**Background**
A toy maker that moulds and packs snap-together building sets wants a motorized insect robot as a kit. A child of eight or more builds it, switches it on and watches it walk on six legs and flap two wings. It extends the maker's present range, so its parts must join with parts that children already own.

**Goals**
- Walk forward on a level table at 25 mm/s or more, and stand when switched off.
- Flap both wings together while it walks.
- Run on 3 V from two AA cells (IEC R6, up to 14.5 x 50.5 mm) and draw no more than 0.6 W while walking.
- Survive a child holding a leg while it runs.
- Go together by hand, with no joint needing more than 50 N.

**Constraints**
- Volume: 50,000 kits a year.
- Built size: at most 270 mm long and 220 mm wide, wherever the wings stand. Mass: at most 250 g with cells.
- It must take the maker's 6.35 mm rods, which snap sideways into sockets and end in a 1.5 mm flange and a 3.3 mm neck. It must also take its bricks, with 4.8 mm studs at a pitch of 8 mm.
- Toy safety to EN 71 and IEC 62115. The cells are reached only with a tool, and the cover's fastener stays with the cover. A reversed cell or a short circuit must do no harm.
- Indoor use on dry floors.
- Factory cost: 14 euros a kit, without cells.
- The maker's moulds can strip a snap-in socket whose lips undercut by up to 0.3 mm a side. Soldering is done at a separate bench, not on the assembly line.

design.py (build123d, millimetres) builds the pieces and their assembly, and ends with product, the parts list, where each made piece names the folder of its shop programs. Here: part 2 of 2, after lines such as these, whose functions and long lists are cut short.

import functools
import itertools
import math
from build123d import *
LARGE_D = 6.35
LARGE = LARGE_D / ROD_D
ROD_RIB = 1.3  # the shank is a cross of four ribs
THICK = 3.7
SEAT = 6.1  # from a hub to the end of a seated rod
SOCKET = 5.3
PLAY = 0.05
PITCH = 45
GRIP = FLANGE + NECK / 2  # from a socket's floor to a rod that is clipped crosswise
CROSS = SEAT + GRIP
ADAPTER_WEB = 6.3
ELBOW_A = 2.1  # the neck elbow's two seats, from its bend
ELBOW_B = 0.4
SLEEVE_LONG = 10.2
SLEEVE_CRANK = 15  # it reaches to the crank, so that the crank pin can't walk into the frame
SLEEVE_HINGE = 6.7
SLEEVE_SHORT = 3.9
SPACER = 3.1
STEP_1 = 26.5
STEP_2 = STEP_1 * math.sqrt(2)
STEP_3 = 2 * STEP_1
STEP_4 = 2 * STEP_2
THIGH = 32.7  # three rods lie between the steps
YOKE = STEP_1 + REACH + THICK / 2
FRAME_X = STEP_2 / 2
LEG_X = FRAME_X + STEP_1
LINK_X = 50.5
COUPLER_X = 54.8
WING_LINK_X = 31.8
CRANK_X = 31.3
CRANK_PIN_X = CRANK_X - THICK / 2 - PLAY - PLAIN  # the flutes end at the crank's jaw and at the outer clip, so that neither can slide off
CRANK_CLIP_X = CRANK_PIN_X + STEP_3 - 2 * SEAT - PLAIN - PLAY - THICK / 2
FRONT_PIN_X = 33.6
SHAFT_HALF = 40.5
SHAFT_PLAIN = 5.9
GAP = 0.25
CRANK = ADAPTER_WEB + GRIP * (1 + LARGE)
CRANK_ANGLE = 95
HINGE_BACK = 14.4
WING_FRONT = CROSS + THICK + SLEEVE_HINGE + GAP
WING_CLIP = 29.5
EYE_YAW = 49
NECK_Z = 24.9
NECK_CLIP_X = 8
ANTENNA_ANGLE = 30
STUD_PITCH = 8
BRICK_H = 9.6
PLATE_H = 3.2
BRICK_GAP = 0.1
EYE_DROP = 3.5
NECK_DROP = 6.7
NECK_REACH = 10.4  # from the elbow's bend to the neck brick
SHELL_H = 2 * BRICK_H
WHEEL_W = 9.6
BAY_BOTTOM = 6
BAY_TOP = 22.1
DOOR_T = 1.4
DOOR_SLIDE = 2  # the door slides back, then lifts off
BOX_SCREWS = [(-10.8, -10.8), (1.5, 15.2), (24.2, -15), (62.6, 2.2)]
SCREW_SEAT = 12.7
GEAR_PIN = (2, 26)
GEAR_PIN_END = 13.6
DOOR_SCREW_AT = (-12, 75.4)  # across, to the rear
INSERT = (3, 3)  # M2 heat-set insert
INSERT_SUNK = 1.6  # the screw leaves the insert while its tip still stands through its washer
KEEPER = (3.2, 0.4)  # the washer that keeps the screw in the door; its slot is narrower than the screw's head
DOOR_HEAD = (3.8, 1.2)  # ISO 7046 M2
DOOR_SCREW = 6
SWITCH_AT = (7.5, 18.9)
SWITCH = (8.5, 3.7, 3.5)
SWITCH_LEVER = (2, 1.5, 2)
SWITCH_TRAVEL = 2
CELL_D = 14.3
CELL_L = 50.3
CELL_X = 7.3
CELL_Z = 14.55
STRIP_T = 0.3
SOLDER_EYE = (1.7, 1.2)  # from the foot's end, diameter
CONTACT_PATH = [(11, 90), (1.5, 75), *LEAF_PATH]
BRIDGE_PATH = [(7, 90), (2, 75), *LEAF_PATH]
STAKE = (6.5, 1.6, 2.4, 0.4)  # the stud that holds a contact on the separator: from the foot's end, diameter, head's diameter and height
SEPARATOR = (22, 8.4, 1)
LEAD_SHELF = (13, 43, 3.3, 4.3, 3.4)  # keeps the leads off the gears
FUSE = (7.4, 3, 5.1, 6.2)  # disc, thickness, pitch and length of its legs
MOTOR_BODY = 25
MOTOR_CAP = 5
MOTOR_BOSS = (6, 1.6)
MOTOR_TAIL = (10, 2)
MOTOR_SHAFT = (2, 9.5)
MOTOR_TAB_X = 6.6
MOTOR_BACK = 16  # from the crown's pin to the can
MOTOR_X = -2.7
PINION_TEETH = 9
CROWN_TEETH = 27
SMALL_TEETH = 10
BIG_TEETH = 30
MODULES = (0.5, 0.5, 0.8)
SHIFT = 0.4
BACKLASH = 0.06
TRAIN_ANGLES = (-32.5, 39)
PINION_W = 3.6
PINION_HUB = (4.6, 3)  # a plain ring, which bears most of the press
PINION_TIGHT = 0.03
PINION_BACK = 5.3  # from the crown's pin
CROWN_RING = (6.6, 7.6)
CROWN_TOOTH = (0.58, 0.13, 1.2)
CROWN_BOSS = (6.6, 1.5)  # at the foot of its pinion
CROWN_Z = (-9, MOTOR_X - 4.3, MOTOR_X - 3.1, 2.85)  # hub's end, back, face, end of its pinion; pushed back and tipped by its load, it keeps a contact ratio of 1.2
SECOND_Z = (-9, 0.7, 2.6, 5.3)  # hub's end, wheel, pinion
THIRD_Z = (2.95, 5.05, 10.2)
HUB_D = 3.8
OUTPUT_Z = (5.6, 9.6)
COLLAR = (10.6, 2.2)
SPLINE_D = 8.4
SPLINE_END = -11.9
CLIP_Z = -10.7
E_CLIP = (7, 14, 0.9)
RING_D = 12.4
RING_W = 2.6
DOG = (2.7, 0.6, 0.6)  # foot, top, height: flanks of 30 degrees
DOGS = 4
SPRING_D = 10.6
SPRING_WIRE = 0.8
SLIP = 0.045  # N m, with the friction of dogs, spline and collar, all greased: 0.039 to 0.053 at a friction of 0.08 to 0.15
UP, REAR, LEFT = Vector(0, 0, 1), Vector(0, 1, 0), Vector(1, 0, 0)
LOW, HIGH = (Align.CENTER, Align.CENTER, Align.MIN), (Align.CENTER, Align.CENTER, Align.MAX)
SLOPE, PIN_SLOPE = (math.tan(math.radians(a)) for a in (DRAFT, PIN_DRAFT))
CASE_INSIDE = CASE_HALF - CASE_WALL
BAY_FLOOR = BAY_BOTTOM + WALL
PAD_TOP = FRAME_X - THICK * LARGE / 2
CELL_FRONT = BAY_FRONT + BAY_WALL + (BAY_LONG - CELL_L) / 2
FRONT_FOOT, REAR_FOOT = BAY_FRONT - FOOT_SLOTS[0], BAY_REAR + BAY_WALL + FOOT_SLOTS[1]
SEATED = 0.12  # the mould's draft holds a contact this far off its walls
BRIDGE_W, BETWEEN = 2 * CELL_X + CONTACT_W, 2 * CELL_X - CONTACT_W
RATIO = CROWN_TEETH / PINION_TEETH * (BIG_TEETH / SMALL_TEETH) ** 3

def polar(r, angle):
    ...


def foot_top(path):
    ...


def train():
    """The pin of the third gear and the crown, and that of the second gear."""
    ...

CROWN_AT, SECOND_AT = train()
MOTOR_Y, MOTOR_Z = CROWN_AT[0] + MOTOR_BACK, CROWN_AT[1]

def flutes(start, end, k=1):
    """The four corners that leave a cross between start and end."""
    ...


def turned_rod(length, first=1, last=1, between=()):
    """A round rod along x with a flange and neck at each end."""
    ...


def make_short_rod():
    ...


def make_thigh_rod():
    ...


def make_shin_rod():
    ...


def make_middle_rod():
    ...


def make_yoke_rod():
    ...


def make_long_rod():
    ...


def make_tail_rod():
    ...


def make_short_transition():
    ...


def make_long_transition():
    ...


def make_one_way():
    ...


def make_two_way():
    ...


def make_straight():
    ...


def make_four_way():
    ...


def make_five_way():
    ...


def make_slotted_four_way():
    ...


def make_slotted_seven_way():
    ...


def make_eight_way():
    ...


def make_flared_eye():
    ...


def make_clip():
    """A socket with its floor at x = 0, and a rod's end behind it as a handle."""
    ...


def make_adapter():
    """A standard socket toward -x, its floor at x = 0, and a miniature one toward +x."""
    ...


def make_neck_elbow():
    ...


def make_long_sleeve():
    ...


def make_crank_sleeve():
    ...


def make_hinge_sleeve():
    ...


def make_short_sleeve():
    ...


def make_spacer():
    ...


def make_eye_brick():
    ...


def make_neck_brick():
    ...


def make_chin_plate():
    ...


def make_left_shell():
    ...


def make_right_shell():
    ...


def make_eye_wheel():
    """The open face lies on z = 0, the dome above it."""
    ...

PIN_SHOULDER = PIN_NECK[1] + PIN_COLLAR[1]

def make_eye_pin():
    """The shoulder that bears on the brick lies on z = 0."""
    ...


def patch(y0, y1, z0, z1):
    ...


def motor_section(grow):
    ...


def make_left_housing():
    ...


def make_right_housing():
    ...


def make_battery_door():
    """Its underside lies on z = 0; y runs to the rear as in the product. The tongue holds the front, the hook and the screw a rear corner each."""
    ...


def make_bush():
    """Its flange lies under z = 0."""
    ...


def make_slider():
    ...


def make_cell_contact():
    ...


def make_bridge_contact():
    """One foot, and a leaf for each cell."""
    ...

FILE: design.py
def separator(staked):
    """Carries both front contacts and keeps them apart, so that the left half takes all the wiring. Its back lies on z = 0, its foot on y = 0."""
    wide, high, thick = SEPARATOR
    down, d, head, cap = STAKE
    studs_at = [(s * CELL_X, foot_top(CONTACT_PATH) - down - BAY_FLOOR - SEATED, thick) for s in (1, -1)]
    with BuildPart() as part:
        with BuildSketch():
            add(patch(-wide / 2, wide / 2, 0, high))
        extrude(amount=thick)
        chamfer(part.edges().filter_by(Axis.Z), 0.4)
        with Locations((0, high / 2, thick)):
            Box(BETWEEN - 2 * PLAY, high, STRIP_T + cap, align=LOW)
        with Locations(*studs_at):
            Cylinder(d / 2, STRIP_T + cap * (1 if staked else (head / d) ** 2), align=LOW)
            if staked:
                with Locations((0, 0, STRIP_T)):
                    Cylinder(head / 2, cap, align=LOW)
    return part.part


def make_separator():
    return separator(True)


# ---------------------------------------------------------------- gears


def teeth(module, count, shift):
    """Involute teeth of 20 degrees, the first on +x."""
    pressure = math.radians(20)
    pitch = module * count / 2
    base, root, tip = pitch * math.cos(pressure), pitch - module * (1.25 - shift), pitch + module * (1 + shift - (0.15 if shift > 0 else 0))
    involute = lambda a: math.tan(a) - a
    at_pitch = (module * (math.pi / 2 + 2 * shift * math.tan(pressure)) - BACKLASH) / 2 / pitch + involute(pressure)
    half = lambda r: math.degrees(at_pitch - involute(math.acos(min(1, base / r))))
    start = max(root, base)
    radii = (start, (start + tip) / 2, tip)
    with BuildSketch() as outline:
        with BuildLine():
            for k in range(count):
                a, b = k * 360 / count, (k + 1) * 360 / count
                ThreePointArc(*[polar(r, a - half(r)) for r in radii])
                Line(polar(tip, a - half(tip)), polar(tip, a + half(tip)))
                ThreePointArc(*[polar(r, a + half(r)) for r in radii])
                floor = [polar(root, a + half(root) + 2), polar(root, b - half(root) - 2)] if start > root + 0.05 else []
                Polyline(polar(start, a + half(start)), *floor, polar(start, b - half(start)))
        make_face()
    return outline.sketch


def pin_bore(low, high):
    with BuildPart() as part:
        with Locations((0, 0, low)):
            Cylinder(GEAR_PIN[0] / 2 + 0.06, high - low, align=LOW)
        with Locations((0, 0, high)):
            Cone(GEAR_PIN[0] / 2, GEAR_PIN[0] / 2 + 0.3, 0.3, align=HIGH)
    return part.part


def hub(end, root):
    """A gear's hub, below its wheel."""
    with BuildPart() as part:
        with Locations((0, 0, end)):
            Cone(HUB_D / 2, HUB_D / 2 + (root - end) * SLOPE, root - end, align=LOW)
    return part.part


def make_pinion():
    """Its teeth stand on z = 0, its hub lies below."""
    bore = (MOTOR_SHAFT[0] - PINION_TIGHT) / 2
    with BuildPart() as part:
        extrude(teeth(MODULES[0], PINION_TEETH, SHIFT), PINION_W)
        Cylinder(PINION_HUB[0] / 2, PINION_HUB[1], align=HIGH)
        Cylinder(bore, 4 * PINION_W, mode=Mode.SUBTRACT)
        chamfer(part.edges().group_by(Axis.Z)[0], 0.3)
    return part.part


def make_crown_gear():
    tail, back, face, end = CROWN_Z
    inner, outer = CROWN_RING
    root, tip, high = CROWN_TOOTH
    with BuildPart() as tooth:
        with BuildSketch(Plane.YZ.offset(inner)):
            Polygon((-root, face), (root, face), (tip, face + high), (-tip, face + high), align=None)
        extrude(amount=outer - inner - 0.1)
    with BuildPart() as part:
        with Locations((0, 0, back)):
            Cylinder(outer, face - back, align=LOW)
        with PolarLocations(0, CROWN_TEETH):
            add(tooth.part)
        with Locations((0, 0, face)):
            Cone(CROWN_BOSS[0] / 2, CROWN_BOSS[0] / 2 - CROWN_BOSS[1] * PIN_SLOPE, CROWN_BOSS[1], align=LOW)
        with BuildSketch(Plane.XY.offset(face)):
            add(teeth(MODULES[0], SMALL_TEETH, SHIFT))
        extrude(amount=end - face)
        add(hub(tail, back))
        add(pin_bore(tail, end), mode=Mode.SUBTRACT)
    return part.part


def compound_gear(stage, faces):
    *tail, low, step, high = faces
    with BuildPart() as part:
        with BuildSketch(Plane.XY.offset(low)):
            add(teeth(MODULES[stage], BIG_TEETH, -SHIFT))
        extrude(amount=step - low)
        with BuildSketch(Plane.XY.offset(step)):
            add(teeth(MODULES[stage + 1], SMALL_TEETH, SHIFT))
        extrude(amount=high - step)
        if tail:
            add(hub(*tail, low))
        add(pin_bore(faces[0], high), mode=Mode.SUBTRACT)
    return part.part


def make_second_gear():
    return compound_gear(0, SECOND_Z)


def make_third_gear():
    return compound_gear(1, THIRD_Z)


def dogs(grow):
    """Sloped ridges on z = 0 that ride over when a leg is held."""
    foot, top, high = DOG
    with BuildPart() as ridge:
        with BuildSketch(Plane.YZ.offset(SPLINE_D / 2 - 1)):
            Polygon((-foot / 2 - grow, 0), (foot / 2 + grow, 0), (top / 2, high + grow), (-top / 2, high + grow), align=None)
        extrude(amount=(RING_D - SPLINE_D) / 2 + 0.8 + 4 * grow)
    with BuildPart() as part:
        with PolarLocations(0, DOGS, start_angle=45):
            add(ridge.part)
    return part.part


def make_output_gear():
    """Its clutch face lies on z = 0."""
    wide = OUTPUT_Z[1] - OUTPUT_Z[0]
    with BuildPart() as part:
        extrude(teeth(MODULES[2], BIG_TEETH, -SHIFT), wide)
        with BuildSketch(Plane.XY.offset(wide)):
            Circle(9.2)
            Circle(6, mode=Mode.SUBTRACT)
        extrude(amount=-2.2, mode=Mode.SUBTRACT)
        Cylinder(SPLINE_D / 2 + 0.1, 2 * wide, mode=Mode.SUBTRACT)
        add(dogs(0.03), mode=Mode.SUBTRACT)
    return part.part


def make_clutch_ring():
    """Its clutch face lies on z = 0."""
    with BuildPart() as part:
        Cylinder(RING_D / 2, RING_W, align=HIGH)
        add(dogs(0))
        with BuildSketch():
            Circle(LARGE_D / 2 + 0.1)
            with PolarLocations(0, 2, angular_range=180):
                Rectangle(SPLINE_D + 0.2, ROD_RIB * LARGE + 0.1)
        extrude(amount=RING_W, both=True, mode=Mode.SUBTRACT)
        Cylinder(SPLINE_D / 2 + 0.1, 1, align=LOW, mode=Mode.SUBTRACT)
    return part.part


def make_output_shaft():
    """A standard rod along x, with a spline, a collar and a groove for the clutch."""
    with BuildPart() as part:
        with Locations((-SHAFT_HALF, 0, 0)):
            add(turned_rod(2 * SHAFT_HALF, LARGE, LARGE))
        with BuildSketch():
            groove = (CLIP_Z - PLAY / 2, CLIP_Z + E_CLIP[2] + PLAY / 2)
            r = SPLINE_D / 2
            Polygon((SPLINE_END, 0), (OUTPUT_Z[1], 0), (OUTPUT_Z[1], r), (groove[1], r), (groove[1], E_CLIP[0] / 2), (groove[0], E_CLIP[0] / 2), (groove[0], r), (SPLINE_END + 0.3, r), (SPLINE_END, r - 0.3), align=None)
        revolve(axis=Axis.X)
        add(flutes(SHAFT_PLAIN - SHAFT_HALF, SHAFT_HALF - SHAFT_PLAIN, LARGE), mode=Mode.SUBTRACT)
        with BuildSketch(Plane.YZ.offset(OUTPUT_Z[1])):
            Circle(COLLAR[0] / 2)
        extrude(amount=COLLAR[1])
    return part.part


SPRING_FITTED = OUTPUT_Z[0] - RING_W - CLIP_Z - E_CLIP[2]


def make_clutch_spring():
    with BuildPart() as part:
        Cylinder(SPRING_D / 2, SPRING_FITTED, align=LOW)
        Cylinder(SPRING_D / 2 - SPRING_WIRE, SPRING_FITTED, align=LOW, mode=Mode.SUBTRACT)
    return part.part


# ---------------------------------------------------------------- bought parts


def make_motor():
    with BuildPart() as part:
        extrude(motor_section(0), MOTOR_CAP - MOTOR_BODY)
        fillet(part.faces().sort_by(Axis.Z)[-1].edges(), 0.9)
        with BuildSketch(Plane.XY.offset(MOTOR_CAP - MOTOR_BODY)):
            add(motor_section(-0.5))
        extrude(amount=-MOTOR_CAP)
        Cylinder(MOTOR_BOSS[0] / 2, MOTOR_BOSS[1], align=LOW)
        Cylinder(MOTOR_SHAFT[0] / 2 + 0.02, 2 * MOTOR_BOSS[1] + 2, mode=Mode.SUBTRACT)
        with Locations((0, 0, -MOTOR_BODY)):
            Cylinder(MOTOR_TAIL[0] / 2, MOTOR_TAIL[1], align=HIGH)
            with GridLocations(2 * MOTOR_TAB_X, 1, 2, 1):
                Box(0.4, 2, 3, align=HIGH)
    return part.part


def make_motor_shaft():
    with BuildPart() as part:
        with Locations((0, 0, MOTOR_SHAFT[1])):
            Cylinder(MOTOR_SHAFT[0] / 2, MOTOR_SHAFT[1] + MOTOR_BOSS[1] + 0.9, align=HIGH)
        chamfer(part.edges().group_by(Axis.Z)[-1], 0.2)
    return part.part


def make_capacitor():
    """A ceramic disc whose leads reach the motor's tags at y = 0."""
    with BuildPart() as part:
        with Locations((0, -7.4, 0)):
            Cylinder(2, 2)
        for s in (1, -1):
            with BuildLine() as lead:
                FilletPolyline((s * 1.2, -7), (s * (MOTOR_TAB_X - 0.45), -7), (s * (MOTOR_TAB_X - 0.45), 0.8), radius=1)
            with BuildSketch(Plane(lead.line @ 0, z_dir=lead.line % 0)):
                Circle(0.25)
            sweep(path=lead.line)
    return part.part


def make_switch():
    long, wide, high = SWITCH
    with BuildPart() as part:
        Box(long - 0.4, wide - 0.4, high, align=LOW)
        with Locations((0, 0, 0.8)):
            Box(long, wide, high - 0.8, align=LOW)
        with Locations((0, 0, high)):
            Box(SWITCH_LEVER[0] + SWITCH_TRAVEL + 0.2, SWITCH_LEVER[1] + 0.2, 2, mode=Mode.SUBTRACT)
        with GridLocations(2.5, 1, 3, 1):
            Box(0.6, 0.4, 3.2, align=HIGH)
    return part.part


def make_switch_lever():
    with BuildPart() as part:
        with Locations((-SWITCH_TRAVEL / 2, 0, SWITCH[2] - 0.95)):
            Box(*SWITCH_LEVER[:2], SWITCH_LEVER[2] + 0.95, align=LOW)
    return part.part


def make_cell():
    with BuildPart() as part:
        Cylinder(CELL_D / 2, CELL_L - 1.2, align=LOW)
        chamfer(part.edges().filter_by(GeomType.CIRCLE), 0.4)
        Cylinder(2.55, CELL_L, align=LOW)
    return part.part


def make_gear_pin():
    with BuildPart() as part:
        Cylinder(GEAR_PIN[0] / 2, GEAR_PIN[1], align=LOW)
        chamfer(part.edges().filter_by(GeomType.CIRCLE), 0.2)
    return part.part


def pan_screw(d, length, head, high, point):
    with BuildPart() as part:
        with BuildSketch(Plane.XZ):
            Polygon((0, -length), (point[0] / 2, -length), (d / 2, point[1] - length), (d / 2, 0), (head / 2, 0), (head / 2, high / 2), (head / 3, high), (0, high), align=None)
        revolve(axis=Axis.Z)
        with Locations(Pos(0, 0, high), Pos(0, 0, high) * Rot(Z=90)):
            Box(d, 0.5, high, mode=Mode.SUBTRACT)
    return part.part


def make_box_screw():
    return pan_screw(2.2, 19, 4.2, 1.83, (0.4, 1.76))


def make_door_screw():
    """The top of its head lies on z = 0."""
    head, high = DOOR_HEAD
    with BuildPart() as part:
        with BuildSketch(Plane.XZ):
            Polygon((0, -DOOR_SCREW), (0.8, -DOOR_SCREW), (1, 0.2 - DOOR_SCREW), (1, 1 - head / 2), (head / 2, 0), (0, 0), align=None)
        revolve(axis=Axis.Z)
        with PolarLocations(0, 2, angular_range=180):
            Box(1.9, 0.5, high, mode=Mode.SUBTRACT)
    return part.part


def make_door_insert():
    with BuildPart() as part:
        Cylinder(INSERT[0] / 2, INSERT[1], align=HIGH)
        Cylinder(1, INSERT[1], align=HIGH, mode=Mode.SUBTRACT)
    return part.part


def make_keeper():
    with BuildPart() as part:
        Cylinder(KEEPER[0] / 2, KEEPER[1], align=LOW)
        Cylinder(1, KEEPER[1], align=LOW, mode=Mode.SUBTRACT)
    return part.part


def make_fuse():
    """Its legs point along +y."""
    disc, thick, pitch, legs = FUSE
    with BuildPart() as part:
        Cylinder(disc / 2, thick)
        fillet(part.edges().filter_by(GeomType.CIRCLE), 1)
        with BuildSketch(Plane.XZ):
            with GridLocations(pitch, 1, 2, 1):
                Circle(0.25)
        extrude(amount=-legs)
    return part.part


def make_e_clip():
    groove, outside, thick = E_CLIP
    with BuildPart() as part:
        with BuildSketch():
            Circle(outside / 2)
            Circle(groove / 2, mode=Mode.SUBTRACT)
            Rectangle(outside, 0.85 * groove, align=(Align.MIN, Align.CENTER), mode=Mode.SUBTRACT)
        extrude(amount=thick)
    return part.part


# ---------------------------------------------------------------- where everything goes

FOOT = STEP_2 - SEAT
AXLE_HEIGHT = 31.1
places, bodies, joins, order = {}, {"frame": []}, [], []
joints, loops = [], []


def way(angle):
    """A direction in the side view: 0 to the rear, 90 up."""
    return Vector(0, *polar(1, angle))


def frame_at(origin, x, y):
    return Plane(origin=origin, x_dir=x, z_dir=Vector(x).cross(Vector(y))).location


def xyz(v, lift=0):
    return [round(c, 4) for c in Vector(v) + UP * lift]


def point(v):
    return xyz(v, AXLE_HEIGHT)


def put(piece, place, body="frame", comes=None, travel=10, steps=order, **held):
    """One more copy: its place, its body, the way it comes in, and what it snaps or presses into."""
    places.setdefault(piece, []).append(Pos(0, 0, AXLE_HEIGHT) * place)
    copy = f"{piece}-{len(places[piece])}"
    bodies.setdefault(body, []).append(copy)
    if steps is not None:
        steps.append({"put": [copy], **({"from": xyz(comes), "travel": travel} if comes else {})})
    joins.extend([copy, str(other), how] for how, others in held.items() for other in others)
    return copy


class Fan:
    """A connector in place; fan[k] is the direction of its k-th socket."""

    def __init__(self, piece, hub, first, toward, body="frame", comes=None, travel=10, **held):
        self.hub, self.first, self.toward = hub, first, toward
        self.copy = put(piece, frame_at(hub, first, toward), body, comes, travel, **held)

    def __getitem__(self, k):
        along, across = polar(1, k * PITCH)
        return self.first * along + self.toward * across

    def __str__(self):
        return self.copy

    def seat(self, k):
        return self.hub + self[k] * SEAT

    def cross(self, k):
        return self.hub + self[k] * CROSS


def lay(piece, start, along, body="frame", comes=None, travel=10, clipped=None, **held):
    """A rod; if it is clipped crosswise, its flutes face the socket's ribs."""
    ribs = (clipped + along.cross(clipped)).normalized() if clipped else Plane(origin=start, z_dir=along).x_dir
    return put(piece, frame_at(start, along, ribs), body, comes, travel, **held)


def clip_on(rod_copy, at, along, handle, body):
    return put("Beige clip", frame_at(at + handle * GRIP, -handle, handle.cross(along)), body, handle, 7, snap=[rod_copy])


def meet(a, reach_a, b, reach_b):
    """The upper of the two points at these distances from a and b, in the side view."""
    gap = (b - a).length
    along = (b - a) / gap
    run = (reach_a**2 - reach_b**2 + gap**2) / (2 * gap)
    return a + along * run + LEFT.cross(along) * math.sqrt(reach_a**2 - run**2)


def hinge(name, on, at, axis, **more):
    joints.append({"name": name, "type": "hinge", "on": on, "moves": name, "at": point(at), "axis": xyz(axis), **more})


FRONT_HIP, REAR_HIP = -REAR * STEP_2, REAR * STEP_3
CRANK_PIN = way(CRANK_ANGLE) * CRANK
FRONT_PIN = meet(FRONT_HIP, STEP_1, CRANK_PIN, STEP_1 + CROSS)
REAR_PIN = meet(CRANK_PIN, THIGH + CROSS, REAR_HIP, THIGH)
SIDES = {"left": 1, "right": -1}
BOX = Plane.YZ.location
MOTOR_AT = Vector(MOTOR_X, MOTOR_Y, MOTOR_Z)
SWITCH_PLACE = Pos(0, *SWITCH_AT)
FUSE_PLACE = frame_at((-FUSE[2] / 2, SWITCH_AT[0] - 0.45, SWITCH_AT[1] - 1.7 - FUSE[3]), LEFT, UP)
CONTACT_Y = FRONT_FOOT + SEATED + SEPARATOR[2]


def front_contact(s):
    return frame_at((s * CELL_X, CONTACT_Y, foot_top(CONTACT_PATH)), -UP, -LEFT)


def in_mesh(driven, toward):
    """The turn of a pinion whose gap takes the tooth of a wheel, which is turned by driven and sees it at toward."""
    return toward + 180 + 180 / SMALL_TEETH - (driven - toward) * BIG_TEETH / SMALL_TEETH


def build_box():
    turn = CRANK_ANGLE + 45
    shaft_at = lambda z: BOX * Pos(0, 0, z) * Rot(Z=turn)
    left = put("Left housing", BOX)
    put("Bush", BOX * Pos(0, 0, CASE_INSIDE), comes=-LEFT, travel=30, press=[left])
    clutch = []
    shaft = put("Output shaft", frame_at((0, 0, 0), LEFT, way(turn)), "crank", steps=clutch)
    put("Output gear", shaft_at(OUTPUT_Z[0]), "crank", -LEFT, 55, clutch)
    put("Clutch ring", shaft_at(OUTPUT_Z[0]), "crank", -LEFT, 55, clutch)
    put("Clutch spring", shaft_at(CLIP_Z + E_CLIP[2]), "crank", -LEFT, 50, clutch)
    put("E-clip", shaft_at(CLIP_Z), "crank", -way(turn), 14, clutch, snap=[shaft])
    order.extend([{"group": "clutch", "steps": clutch}, {"put": ["@clutch"], "from": xyz(-LEFT), "travel": 60}])
    for at in train():
        put("Gear pin", BOX * Pos(*at, GEAR_PIN_END - GEAR_PIN[1]), comes=-LEFT, travel=20, press=[left])
    for name, at, toward in zip(("third gear", "second gear", "crown gear"), (*train(), CROWN_AT), (*TRAIN_ANGLES, TRAIN_ANGLES[1] + 180)):
        turn = in_mesh(turn, toward)
        if name == "crown gear":
            motor = []
            place = frame_at(MOTOR_AT, LEFT, UP)
            can = put("Motor", place, steps=None)
            rotor = put("Motor shaft", place, "rotor", steps=None)
            motor.append({"put": [can, rotor]})
            spin = 180 + 180 / PINION_TEETH - turn * CROWN_TEETH / PINION_TEETH
            put("Pinion", place * Pos(0, 0, MOTOR_BACK - PINION_BACK - PINION_W) * Rot(Z=spin), "rotor", -REAR, 8, motor, press=[rotor])
            put("Capacitor", place * Pos(0, 0, -MOTOR_BODY - 2.4) * Rot(Z=180), "frame", REAR, 6, motor, solder=[can])
            order.extend([{"group": "motor", "steps": motor}, {"put": ["@motor"], "from": xyz(-LEFT), "travel": 30}])
            hinge("rotor", "frame", MOTOR_AT - REAR, -REAR)
        put(name.capitalize(), BOX * Pos(*at) * Rot(Z=turn), name, -LEFT, 30)
        hinge(name, "frame", Vector(0, *at), LEFT)
    switch = []
    switch.append({"put": [case := put("Switch", SWITCH_PLACE, steps=None), lever := put("Switch lever", SWITCH_PLACE, "switch", steps=None)]})
    put("Fuse", FUSE_PLACE, "frame", -REAR, 6, switch, solder=[case])
    put("Slider", SWITCH_PLACE * Pos(-SWITCH_TRAVEL / 2, 0, SWITCH[2] + 0.1), "switch", UP, 5, switch, press=[lever])
    order.extend([{"group": "switch", "steps": switch}, {"put": ["@switch"], "from": xyz(-LEFT), "travel": 20}])
    joints.append({"name": "switch", "type": "slide", "on": "frame", "moves": "switch", "at": point(Vector(0, *SWITCH_AT) + UP * SWITCH[2] / 2), "axis": xyz(LEFT), "range": [0, SWITCH_TRAVEL], "holds_by": [case, lever]})
    contacts = []
    carrier = put("Separator", frame_at((0, FRONT_FOOT + SEATED, BAY_FLOOR + SEATED), -LEFT, UP), steps=contacts)
    for s in SIDES.values():
        put("Cell contact", front_contact(s), "frame", REAR, 5, contacts, stake=[carrier])
    order.extend([{"group": "contacts", "steps": contacts}, {"put": ["@contacts"], "from": xyz(-LEFT), "travel": 25}])
    put("Bridge contact", frame_at((0, REAR_FOOT - SEATED, foot_top(BRIDGE_PATH)), -UP, LEFT), comes=-LEFT, travel=15)
    lid = []
    right = put("Right housing", BOX, steps=lid)
    put("Bush", BOX * Pos(0, 0, -CASE_INSIDE) * Rot(X=180), "frame", LEFT, 30, lid, press=[right])
    put("Door insert", Pos(*DOOR_SCREW_AT, BAY_TOP - INSERT_SUNK), "frame", UP, 6, lid, press=[right])  # pressed in hot, so that its knurl melts in
    order.extend([{"group": "lid", "steps": lid}, {"put": ["@lid"], "from": xyz(-LEFT), "travel": 50}])
    for at in BOX_SCREWS:
        put("Box screw", BOX * Pos(*at, -SCREW_SEAT) * Rot(X=180), comes=-LEFT, travel=25)
    hinge("crank", "frame", Vector(), LEFT)


def build_cells():
    """Last of all, since the cells are changed with the hornet built."""
    for s in SIDES.values():
        put("AA cell", Plane((s * CELL_X, CELL_FRONT + CELL_L * (s > 0), CELL_Z), z_dir=-REAR * s).location, comes=UP, travel=45)
    put("Keeper", Pos(*DOOR_SCREW_AT, BAY_TOP - INSERT_SUNK), comes=UP)
    door = put("Battery door", Pos(0, 0, BAY_TOP), steps=None)
    order.append({"put": [door], "path": [xyz(REAR * DOOR_SLIDE), xyz(UP * 45)]})
    put("Door screw", Pos(*DOOR_SCREW_AT, BAY_TOP + DOOR_T), comes=UP)


def build_side_frame(side, s):
    out = LEFT * s
    centre = out * FRAME_X
    disc = Fan("Grey eight-way", centre, REAR, UP, comes=out, travel=30, press=[f"{side.capitalize()} housing-1"])
    spokes = [lay(piece, centre + disc[k] * SEAT * LARGE, disc[k], comes=out, snap=[disc]) for piece, k in (("Lime transition", 0), ("Red transition", 1), ("Red transition", 2), ("Red transition", 4))]
    hip = Fan("Dark seven-way", centre + REAR_HIP, UP, REAR, comes=out, snap=[spokes[0]])
    blue = Fan("Blue four-way", hip.hub, -UP, out, comes=-UP, travel=20, snap=[hip])
    middle = Fan("Red five-way", centre + way(45) * STEP_2, way(225), way(315), comes=out, snap=[spokes[1]])
    rail = lay("Grey rod", middle.seat(3), REAR, comes=out, snap=[middle])
    rump = Fan("Red five-way", middle.hub + REAR * STEP_3, way(135), way(225), comes=out, snap=[rail])
    lay("Yellow rod", middle.seat(2), middle[2], comes=out, snap=[middle, hip])
    lay("Yellow rod", rump.seat(2), rump[2], comes=out, snap=[rump, hip])
    chest = Fan("Red five-way", centre + FRONT_HIP, out, REAR, comes=UP, snap=[spokes[3]])
    front_axle = lay("Dark rod", chest.seat(0), out, comes=UP, snap=[chest])
    rear_axle = lay("Dark rod", blue.seat(2), out, comes=REAR, snap=[blue])
    slant, ahead = (out + REAR).normalized(), (out - REAR).normalized()
    shoulder = Fan("Red five-way", centre + UP * STEP_2, ahead, -UP, comes=slant, travel=7, snap=[spokes[2]])
    brace = lay("Yoke rod", shoulder.hub - slant * (STEP_1 - SEAT), slant, comes=-slant, travel=15)
    stub = lay("Dark rod", shoulder.cross(0) - slant * (STEP_1 / 2 - SEAT), slant, comes=ahead, clipped=ahead, snap=[shoulder])
    return dict(chest=chest, rump=rump, brace=brace, stub=stub, root=shoulder.hub + slant * (YOKE - STEP_1), axles=(front_axle, rear_axle))


def build_cross_members(left, right):
    lay("Yellow rod", right["chest"].seat(4), LEFT, comes=UP, snap=[left["chest"], right["chest"]])
    Fan("Red five-way", UP * STEP_2 - REAR * FRAME_X, LEFT, REAR, comes=UP, snap=[left["brace"], right["brace"]])
    root = left["rump"].cross(4) - LEFT * FRAME_X
    bar = lay("Red rod", root - LEFT * (STEP_4 / 2 - SEAT), LEFT, comes=way(315), clipped=way(315), snap=[left["rump"], right["rump"]])
    tail = Fan("Red five-way", root + way(45) * CROSS, way(45), way(135), comes=way(45), snap=[bar])
    stalk = lay("Dark rod", tail.seat(0), tail[0], comes=LEFT, snap=[tail])
    floor = tail.hub + tail[0] * (STEP_1 - SEAT + ADAPTER_WEB)
    holder = put("Lime adapter", frame_at(floor, -tail[0], LEFT), comes=tail[2], snap=[stalk])
    lay("Stinger", floor, tail[0], comes=tail[2], snap=[holder])

def build_legs(side, s, axles):
    out = LEFT * s
    front, rear, middle, link = (f"{side} {name}" for name in ("front leg", "rear leg", "middle leg", "front link"))
    for k in range(2):
        put("Blue spacer", Pos(out * (2 * FRAME_X - PAD_TOP + 0.1 + (k + 0.5) * SPACER)) * BOX, "crank", out, 25)
    arm = way(CRANK_ANGLE)
    crank = put("Lime adapter", frame_at(out * CRANK_X + arm * GRIP * LARGE, arm, way(CRANK_ANGLE + 90)), "crank", arm, 12, snap=["Output shaft-1"])
    pin = lay("Grey rod", out * CRANK_PIN_X + CRANK_PIN, out, "crank", arm, 8, arm, snap=[crank])
    put("Crank sleeve", Pos(out * (LINK_X - THICK / 2 - GAP - SLEEVE_CRANK / 2) + CRANK_PIN) * BOX, "crank", out, 35)

    up = (FRONT_PIN - FRONT_HIP).normalized()
    face = LEFT.cross(up)
    hip = Fan("Red five-way", out * LEG_X + FRONT_HIP, up, -out, front, face, snap=[axles[0]])
    lay("Yellow rod", hip.seat(4), -up, front, face, snap=[hip])
    thigh = lay("Dark rod", hip.seat(0), up, front, face, snap=[hip])
    Fan("Green one-way", out * LEG_X + FRONT_PIN, -up, LEFT.cross(up), front, out, snap=[thigh])
    hinge(front, "frame", hip.hub - out * (SEAT + SOCKET - 1.5), LEFT)

    ahead = (FRONT_PIN - CRANK_PIN).normalized()
    front_pin = lay("Yellow rod", out * FRONT_PIN_X + FRONT_PIN, out, link, out, 20, ahead)
    clip_on(front_pin, out * (LEG_X - THICK - GAP) + FRONT_PIN, out, -ahead, link)
    jaw = Fan("Purple straight", out * LINK_X + CRANK_PIN + ahead * STEP_1, ahead, LEFT.cross(ahead), link, -ahead, 7, snap=[front_pin])
    eye = Fan("Green one-way", out * LINK_X + CRANK_PIN, ahead, LEFT.cross(ahead), link, out, 25)
    lay("Dark rod", eye.seat(0), ahead, link, out, snap=[eye, jaw])
    hinge(link, "crank", eye.hub, LEFT)
    loops.append({"between": [link, front], "at": point(out * LEG_X + FRONT_PIN), "axis": xyz(LEFT)})

    up = (REAR_PIN - REAR_HIP).normalized()
    blue = Fan("Blue four-way", out * LEG_X + REAR_HIP, -up, -out, rear, up.cross(LEFT), snap=[axles[1]])
    aside = []
    hip = Fan("Dark seven-way", blue.hub, up, LEFT.cross(up), rear, steps=aside, snap=[blue])
    thigh = lay("Thigh rod", hip.seat(0), up, rear, out, steps=aside, snap=[hip])
    order.extend([{"group": f"{side} haunch", "steps": aside}, {"put": [f"@{side} haunch"], "from": xyz(up), "travel": 20}])
    lay("Yellow rod", hip.seat(3), hip[3], rear, out, snap=[hip])
    Fan("Green one-way", out * LEG_X + REAR_PIN, -up, LEFT.cross(up), rear, out, snap=[thigh])  # in the plane of its hip, inboard of the clip
    hinge(rear, "frame", blue.hub - out * (SEAT + SOCKET - 1.5), LEFT)

    back = (REAR_PIN - CRANK_PIN).normalized()
    rear_pin = lay("Yoke rod", out * (WING_LINK_X + SEAT) + REAR_PIN, out, middle, out, 15, back)
    clip_on(rear_pin, out * (LEG_X + THICK + GAP) + REAR_PIN, out, -back, middle)
    jaw = Fan("Purple straight", out * COUPLER_X + CRANK_PIN + back * THIGH, back, LEFT.cross(back), middle, -back, 7, snap=[rear_pin])
    knee = Fan("White four-way", out * COUPLER_X + CRANK_PIN, back, back.cross(LEFT), middle, out, 20)
    lay("Thigh rod", knee.seat(0), back, middle, out, snap=[knee, jaw])
    lay("Shin rod", knee.seat(3), knee[3], middle, out, snap=[knee])
    clip_on(pin, out * CRANK_CLIP_X + CRANK_PIN, out, way(CRANK_ANGLE - 90), "crank")
    hinge(middle, "crank", knee.hub, LEFT)
    loops.append({"between": [middle, rear], "at": point(out * LEG_X + REAR_PIN), "axis": xyz(LEFT)})
    return rear_pin


def build_wing(side, s, frame, rear_pin):
    out, root = LEFT * s, frame["root"]
    wing, link = f"{side} wing", f"{side} wing link"
    slant, ahead = (out + REAR).normalized(), (out - REAR).normalized()
    back = root + ahead * (WING_FRONT - STEP_1)
    foot = out * WING_LINK_X + REAR_PIN
    run = (foot - back).dot(ahead) * math.sqrt(2)
    top = foot + REAR * run + UP * math.sqrt(STEP_1**2 - run**2)  # the link's eye, on the rear spar
    offset = CROSS / math.sqrt(2)
    raised = math.atan2((top - back).Z, (top - back).dot(slant)) - math.asin(offset / (top - back).length)
    span = slant * math.cos(raised) + UP * math.sin(raised)
    above = UP * math.cos(raised) - slant * math.sin(raised)
    grip = (span - above).normalized()

    for along, held, comes in ((0, frame["brace"], -ahead), (CROSS, frame["stub"], ahead)):
        Fan("Green one-way", root + ahead * along, -slant, UP, comes=comes, travel=6, snap=[held])
    aside = []
    axle = lay("Grey rod", root - ahead * HINGE_BACK, ahead, wing, clipped=grip, steps=aside)
    aft = Fan("Orange two-way", back - grip * CROSS, span, -above, wing, -grip, 7, steps=aside, snap=[axle])
    put("Short sleeve", Plane(root - ahead * (THICK + SLEEVE_SHORT + GAP) / 2, z_dir=ahead).location, wing, ahead, 35, aside)
    order.extend([{"group": f"{side} hinge", "steps": aside}, {"put": [f"@{side} hinge"], "from": xyz(-ahead), "travel": 30}])
    put("Hinge sleeve", Plane(root + ahead * (CROSS + (THICK + SLEEVE_HINGE + GAP) / 2), z_dir=ahead).location, wing, ahead, 20)
    fore = Fan("Orange two-way", aft.hub + ahead * STEP_1, span, -above, wing, -grip, 7, snap=[axle])
    spar = lay("Grey rod", aft.seat(0), span, wing, -ahead, 6, above, snap=[aft])
    hinge(wing, "frame", root, ahead * -s)

    rise = (top - foot).normalized()
    through = out * math.cos(math.radians(EYE_YAW)) + rise.cross(LEFT) * math.sin(math.radians(EYE_YAW))
    eye = Fan("Flared eye", top, -rise, through.cross(rise), link, span, 35)
    strut = lay("Dark rod", foot + rise * SEAT, rise, link, through, 6, snap=[eye])
    Fan("Yellow four-way", foot, out, rise, link, rise.cross(LEFT), 8, snap=[strut, rear_pin])
    clip_on(spar, aft.hub + span * WING_CLIP, span, -above, wing)
    hinge(link, f"{side} middle leg", foot + out * (SEAT + SOCKET - 1.5), LEFT)
    loops.append({"between": [wing, link], "type": "slot", "at": point(top), "along": xyz(span), "axis": xyz(ahead)})  # the eye slides and tilts on the round spar

    arm = lay("Dark rod", fore.seat(0), span, wing, ahead, snap=[fore])
    wrist = Fan("Red five-way", fore.hub + span * STEP_1, span, -ahead, wing, above, snap=[arm])
    edge = lay("Grey rod", wrist.seat(0), span, wing, above, snap=[wrist])
    tip = Fan("White four-way", wrist.hub + span * STEP_3, -span, -ahead, wing, above, snap=[edge])
    elbow = Fan("White four-way", aft.hub + span * STEP_3, -span, ahead, wing, above, snap=[spar])
    lay("Yellow rod", elbow.seat(1), elbow[1], wing, above, snap=[elbow, wrist])
    lay("Yellow rod", elbow.seat(3), elbow[3], wing, above, snap=[elbow, tip])


def build_head(chests):
    necks = []
    for chest in chests:
        spot = chest.cross(3)
        stem = lay("Yellow rod", spot + UP * (NECK_Z - FOOT), UP, comes=chest[3], travel=6, clipped=chest[3], snap=[chest])
        put("Long sleeve", Pos(spot + UP * (THICK + SLEEVE_LONG + GAP) / 2), comes=UP, travel=25)
        necks.append(Fan("Red five-way", spot + UP * NECK_Z, way(135), way(225), comes=chest[0], snap=[stem]))
    collar = Vector(0, necks[0].cross(1).Y, NECK_Z)
    bar = lay("Orange rod", collar - LEFT * (STEP_3 / 2 - SEAT), LEFT, comes=-REAR, clipped=REAR, snap=necks)
    forward, crown = way(225), way(135)
    bend = collar - REAR * (ELBOW_A + GRIP)
    feeler_at = ELBOW_B + SOCKET + THICK / 2 + PLAY
    stems, bases = [], []
    for s in SIDES.values():
        at = bend + LEFT * s * NECK_CLIP_X
        lean, high = polar(1, 90 - ANTENNA_ANGLE)
        feeler = LEFT * s * lean + crown * high
        elbow = put("Orange elbow", frame_at(at, REAR, -UP), comes=-REAR, snap=[bar])
        stems.append(lay("Dark rod", at + forward * ELBOW_B, forward, comes=-LEFT * s, travel=6, clipped=feeler, snap=[elbow]))
        bases.append(Fan("Purple straight", at + forward * feeler_at + feeler * CROSS, feeler, forward.cross(feeler), comes=feeler, snap=stems[-1:]))
    head = frame_at(bend + forward * (NECK_REACH + STUD_PITCH - BRICK_GAP) + crown * NECK_DROP, LEFT, -forward)
    brick = put("Neck brick", head * Pos(0, STUD_PITCH / 2, -BRICK_H), comes=forward, press=stems)
    shells = [put(f"{side.capitalize()} shell", head, comes=crown, press=[brick]) for side in SIDES]
    put("Chin plate", head * Pos(0, -STUD_PITCH, -PLATE_H), comes=-crown, press=shells)
    for s, shell in zip(SIDES.values(), shells):
        brick = put("Eye brick", head * Pos(s * STUD_PITCH / 2, 0, SHELL_H), comes=crown, press=[shell])
        axis = head * Pos(s * (STUD_PITCH - BRICK_GAP), 0, SHELL_H + BRICK_H - EYE_DROP) * Rot(Y=s * 90)
        pin = put("Eye pin", axis, comes=LEFT * s, press=[brick])
        put("Eye wheel", axis * Pos(0, 0, PIN_SHOULDER + WHEEL_W) * Rot(X=180), comes=LEFT * s, travel=15, press=[pin])
    for base in bases:
        lay("Grey rod", base.seat(0), base[0], comes=-forward, travel=6, snap=[base])


def build():
    build_box()
    frames = {side: build_side_frame(side, s) for side, s in SIDES.items()}
    build_cross_members(*frames.values())
    for side, s in SIDES.items():
        build_wing(side, s, frames[side], build_legs(side, s, frames[side]["axles"]))
    build_head([frame["chest"] for frame in frames.values()])
    build_cells()


def copies(piece, shape):
    return [place * shape for place in places[piece]]


def moulded(folder, colour, material="acetal (POM)"):
    return {"folder": folder, "material": material, "finish": colour}


def lead(colour, *through):
    return {"d": 1, "finish": f"{colour} plastic", "through": [["frame", point(at), xyz(Vector(heading).normalized())] for at, heading in through]}


RED, YELLOW, GREEN, BLUE, ORANGE, PURPLE = (f"#{c} plastic" for c in ("d8202a", "f7cf1e", "1f8a34", "2850b4", "f58a22", "6e3496"))
WHITE, BEIGE, SILVER, GREY, DARK, LIME, BOX_GREEN = (f"#{c} plastic" for c in ("efeee6", "e8dfba", "cfcdd0", "a4a4a8", "55565a", "d6e822", "1d7a2c"))
MOTOR = "small brushed DC motor 130, 3 to 6 V, 6250 rpm at 3 V, knurled shaft"
SLIDE_SWITCH = "slide switch SPDT, 8.5 x 3.7, 2 mm travel, lever 2"

if __name__ == "__main__":
    build()
    assembly = Compound(children=[
        *copies("Dark rod", make_short_rod()),  # Dark rod
        *copies("Thigh rod", make_thigh_rod()),  # Thigh rod
        *copies("Shin rod", make_shin_rod()),  # Shin rod
        *copies("Yellow rod", make_middle_rod()),  # Yellow rod
        *copies("Yoke rod", make_yoke_rod()),  # Yoke rod
        *copies("Grey rod", make_long_rod()),  # Grey rod
        *copies("Orange rod", make_long_rod()),  # Orange rod
        *copies("Red rod", make_tail_rod()),  # Red rod
        *copies("Red transition", make_short_transition()),  # Red transition
        *copies("Lime transition", make_long_transition()),  # Lime transition
        *copies("Stinger", make_long_transition()),  # Stinger
        *copies("Green one-way", make_one_way()),  # Green one-way
        *copies("Flared eye", make_flared_eye()),  # Flared eye
        *copies("Orange two-way", make_two_way()),  # Orange two-way
        *copies("Purple straight", make_straight()),  # Purple straight
        *copies("White four-way", make_four_way()),  # White four-way
        *copies("Red five-way", make_five_way()),  # Red five-way
        *copies("Blue four-way", make_slotted_four_way()),  # Blue four-way
        *copies("Yellow four-way", make_slotted_four_way()),  # Yellow four-way
        *copies("Dark seven-way", make_slotted_seven_way()),  # Dark seven-way
        *copies("Grey eight-way", make_eight_way()),  # Grey eight-way
        *copies("Lime adapter", make_adapter()),  # Lime adapter
        *copies("Orange elbow", make_neck_elbow()),  # Orange elbow
        *copies("Beige clip", make_clip()),  # Beige clip
        *copies("Long sleeve", make_long_sleeve()),  # Long sleeve
        *copies("Crank sleeve", make_crank_sleeve()),  # Crank sleeve
        *copies("Hinge sleeve", make_hinge_sleeve()),  # Hinge sleeve
        *copies("Short sleeve", make_short_sleeve()),  # Short sleeve
        *copies("Blue spacer", make_spacer()),  # Blue spacer
        *copies("Left shell", make_left_shell()),  # Left shell
        *copies("Right shell", make_right_shell()),  # Right shell
        *copies("Eye brick", make_eye_brick()),  # Eye brick
        *copies("Neck brick", make_neck_brick()),  # Neck brick
        *copies("Chin plate", make_chin_plate()),  # Chin plate
        *copies("Eye wheel", make_eye_wheel()),  # Eye wheel
        *copies("Eye pin", make_eye_pin()),  # Eye pin
        *copies("Left housing", make_left_housing()),  # Left housing
        *copies("Right housing", make_right_housing()),  # Right housing
        *copies("Battery door", make_battery_door()),  # Battery door
        *copies("Slider", make_slider()),  # Slider
        *copies("Bush", make_bush()),  # Bush
        *copies("Output shaft", make_output_shaft()),  # Output shaft
        *copies("Output gear", make_output_gear()),  # Output gear
        *copies("Clutch ring", make_clutch_ring()),  # Clutch ring
        *copies("Third gear", make_third_gear()),  # Third gear
        *copies("Second gear", make_second_gear()),  # Second gear
        *copies("Crown gear", make_crown_gear()),  # Crown gear
        *copies("Pinion", make_pinion()),  # Pinion
        *copies("Clutch spring", make_clutch_spring()),  # Clutch spring
        *copies("Cell contact", make_cell_contact()),  # Cell contact
        *copies("Bridge contact", make_bridge_contact()),  # Bridge contact
        *copies("Separator", make_separator()),  # Separator
        *copies("Gear pin", make_gear_pin()),  # Gear pin
        *copies("E-clip", make_e_clip()),  # E-clip
        *copies("Box screw", make_box_screw()),  # Box screw
        *copies("Door screw", make_door_screw()),  # Door screw
        *copies("Door insert", make_door_insert()),  # Door insert
        *copies("Keeper", make_keeper()),  # Keeper
        *copies("Fuse", make_fuse()),  # Fuse
        *copies("AA cell", make_cell()),  # AA cell
        *copies("Motor", make_motor()),  # Motor
        *copies("Motor shaft", make_motor_shaft()),  # Motor shaft
        *copies("Capacitor", make_capacitor()),  # Capacitor
        *copies("Switch", make_switch()),  # Switch
        *copies("Switch lever", make_switch_lever()),  # Switch lever
    ])

    TAG_Z, PIN_Z = foot_top(CONTACT_PATH) - SOLDER_EYE[0], SWITCH_AT[1] - 2.4
    TAB_Y, RUN_Z = MOTOR_Y + MOTOR_BODY + 1.2, BAY_BOTTOM - 1.05
    on_shelf = lambda x: [((x, 12.6, 10), -UP), ((x, 13.1, 6.6), (0, 0.5, -1)), ((x, 15.8, RUN_Z), REAR), ((x, LEAD_SHELF[1], RUN_Z), REAR)]
    tab_x = lambda s, out: MOTOR_X + s * (MOTOR_TAB_X + out)
    to_tab = lambda s: [((tab_x(s, 0.6), TAB_Y - 3, RUN_Z - 1), (0, 1, -0.4)), ((tab_x(s, 0.6), TAB_Y, 0), -UP), ((tab_x(s, 0.2), TAB_Y, MOTOR_Z + 1), -UP)]
    product = {
        "name": "Hornet walker, motorized building kit",
        "yearly": 50000,
        "pieces": {
            "Dark rod": moulded("short_rod", DARK),
            "Thigh rod": moulded("thigh_rod", DARK),
            "Shin rod": moulded("shin_rod", YELLOW),
            "Yellow rod": moulded("middle_rod", YELLOW),
            "Yoke rod": moulded("yoke_rod", YELLOW),
            "Grey rod": moulded("long_rod", GREY),
            "Orange rod": moulded("long_rod", ORANGE),
            "Red rod": moulded("tail_rod", RED),
            "Red transition": moulded("short_transition", RED),
            "Lime transition": moulded("long_transition", "#7fbe1e plastic", "PC"),  # tinted and translucent, like the stinger
            "Stinger": moulded("long_transition", "#9be018 plastic", "PC"),
            "Green one-way": moulded("one_way", GREEN),
            "Flared eye": moulded("flared_eye", GREEN),
            "Orange two-way": moulded("two_way", ORANGE),
            "Purple straight": moulded("straight", PURPLE),
            "White four-way": moulded("four_way", WHITE),
            "Red five-way": moulded("five_way", RED),
            "Blue four-way": moulded("slotted_four_way", BLUE),
            "Yellow four-way": moulded("slotted_four_way", YELLOW),
            "Dark seven-way": moulded("slotted_seven_way", "#77787c plastic"),
            "Grey eight-way": moulded("eight_way", SILVER),
            "Lime adapter": moulded("adapter", LIME),
            "Orange elbow": moulded("neck_elbow", ORANGE),
            "Beige clip": moulded("clip", BEIGE),
            "Long sleeve": moulded("long_sleeve", SILVER, "ABS"),
            "Crank sleeve": moulded("crank_sleeve", SILVER, "ABS"),
            "Hinge sleeve": moulded("hinge_sleeve", SILVER, "ABS"),
            "Short sleeve": moulded("short_sleeve", SILVER, "ABS"),
            "Blue spacer": moulded("spacer", "#2a8fcf plastic"),
            "Left shell": moulded("left_shell", RED, "ABS"),
            "Right shell": moulded("right_shell", RED, "ABS"),
            "Eye brick": moulded("eye_brick", WHITE, "ABS"),
            "Neck brick": moulded("neck_brick", WHITE, "ABS"),
            "Chin plate": moulded("chin_plate", WHITE, "ABS"),
            "Eye wheel": moulded("eye_wheel", DARK, "ABS"),
            "Eye pin": moulded("eye_pin", LIME),
            "Left housing": moulded("left_housing", BOX_GREEN, "ABS"),
            "Right housing": moulded("right_housing", BOX_GREEN, "ABS"),
            "Battery door": moulded("battery_door", BOX_GREEN, "ABS"),
            "Slider": moulded("slider", BOX_GREEN, "ABS"),
            "Bush": moulded("bush", WHITE, "PA6"),
            "Output shaft": moulded("output_shaft", "#e0b020 plastic"),
            "Output gear": moulded("output_gear", WHITE, "PA6"),
            "Clutch ring": moulded("clutch_ring", WHITE),
            "Third gear": moulded("third_gear", YELLOW),
            "Second gear": moulded("second_gear", WHITE, "PA6"),
            "Crown gear": moulded("crown_gear", YELLOW),
            "Pinion": moulded("pinion", WHITE, "PA6"),
            "Clutch spring": {"folder": "clutch_spring", "material": "spring steel", "finish": "steel"},
            "Cell contact": {"folder": "cell_contact", "material": "phosphor bronze", "finish": "nickel", "flexible": True},
            "Bridge contact": {"folder": "bridge_contact", "material": "phosphor bronze", "finish": "nickel", "flexible": True},
            "Separator": {**moulded("separator", BOX_GREEN, "ABS"), "set": True},
            "Gear pin": {"bought": "ISO2338 2x26"},
            "E-clip": {"bought": "DIN6799 7"},
            "Box screw": {"bought": "TAPPING 2.2x19"},
            "Door screw": {"bought": "countersunk cross-recess screw ISO 7046 M2x6", "material": "steel", "finish": "zinc steel", "grams": 0.15, "threads": [{"male": True, "d": 2, "pitch": 0.4, "from": [0, 0, -DOOR_HEAD[1]], "to": [0, 0, -DOOR_SCREW]}]},
            "Door insert": {"bought": "INSERT M2x3"},
            "Keeper": {"bought": "nylon screw-retaining washer M2, 3.2 x 0.4", "material": "PA6", "finish": "white plastic", "grams": 0.005},
            "Fuse": {"bought": "resettable PTC fuse, radial, 0.25 A hold, 0.5 A trip", "material": "copper", "finish": "#d8b830 plastic", "grams": 0.3},
            "AA cell": {"bought": "CELL AA", "grams": 23},
            "Motor": {"bought": MOTOR, "material": "steel", "finish": "zinc steel", "grams": 16.6},
            "Motor shaft": {"bought": MOTOR, "material": "steel", "finish": "steel", "grams": 0.27},
            "Capacitor": {"bought": "ceramic disc capacitor 100 nF 50 V", "material": "copper", "finish": "#c87832 plastic", "grams": 0.1},
            "Switch": {"bought": SLIDE_SWITCH, "material": "zinc steel", "finish": "zinc steel", "grams": 0.25},
            "Switch lever": {"bought": SLIDE_SWITCH, "material": "pom", "finish": "black plastic", "grams": 0.02},
        },
        "bodies": bodies,
        "joins": joins,  # the leads are soldered at both ends, and each hip and wing link turns in the socket that snaps over its rod
        "joints": joints,
        "loops": loops,
        "couples": [
            {"follows": "third gear", "drive": "crank", "ratio": -BIG_TEETH / SMALL_TEETH, "between": ["Third gear-1", "Output gear-1"]},
            {"follows": "second gear", "drive": "third gear", "ratio": -BIG_TEETH / SMALL_TEETH, "between": ["Second gear-1", "Third gear-1"]},
            {"follows": "crown gear", "drive": "second gear", "ratio": -BIG_TEETH / SMALL_TEETH, "between": ["Crown gear-1", "Second gear-1"]},
            {"follows": "rotor", "drive": "crown gear", "ratio": -CROWN_TEETH / PINION_TEETH, "between": ["Pinion-1", "Crown gear-1"]},
        ],
        # At 3 V the motor gives 0.6 mN m running and 1.8 mN m stalled; four moulded stages pass two thirds of it. Walking takes 0.03 N m at most.
        # Behind the fuse and the cells it stalls at 0.076 N m, and at 0.061 on cells of 1.2 V, so the clutch slips first.
        "drives": [{"joint": "crank", "by": ["Motor-1", "Motor shaft-1"], "rated": round(0.0006 * RATIO * 0.66, 3), "peak": SLIP, "speed": round(6250 * 6 / RATIO), "brake": False}],
        "balances": True,
        # One rail: two AA cells in series, 3 V, on 26 AWG leads: 0.13 A walking, 0.22 A while the clutch slips, 0.4 A if the gears jam, which the motor bears; the fuse opens on a short.
        # Plus contact, red lead, slide switch (0.5 A, the only stop), fuse, red lead, motor, black lead, minus contact; the bridge joins the cells.
        # The leads are soldered on the bench. Motor, switch and separator then go into the left half, and nothing is wired to the right half.
        "cables": [
            lead("red", ((CELL_X, CONTACT_Y, TAG_Z), (-0.3, -1, 0)), ((4, 11.5, PIN_Z), (-0.5, -1, 0)), ((2.5, SWITCH_AT[0] + 0.2, PIN_Z), (-0.3, -1, 0))),
            lead("red", ((-FUSE[2], SWITCH_AT[0] - 0.2, PIN_Z), (0.2, 1, -0.3)), ((-1, 11, 14.5), (1, 0.2, -0.2)), ((4.5, 12, 13.2), (1, 0.1, -0.4)), *on_shelf(7.2), *to_tab(1)),
            lead("black", ((-CELL_X, CONTACT_Y, TAG_Z), (0.3, -1, 0)), ((-4.5, 12.9, 16.4), (1, -0.3, -0.7)), ((1.5, 12.8, 12.8), (1, 0, -0.3)), *on_shelf(5.2), *to_tab(-1)),
        ],
        "order": order,
        "show": [{"move": {"switch": SWITCH_TRAVEL}, "seconds": 0.5}, {"move": {"crank": 1800}, "seconds": 5, "steady": True}, {"move": {"switch": 0}, "seconds": 0.5}],
        "spec": {"grams": 210, "volts": 3, "watts": 0.6},
    }
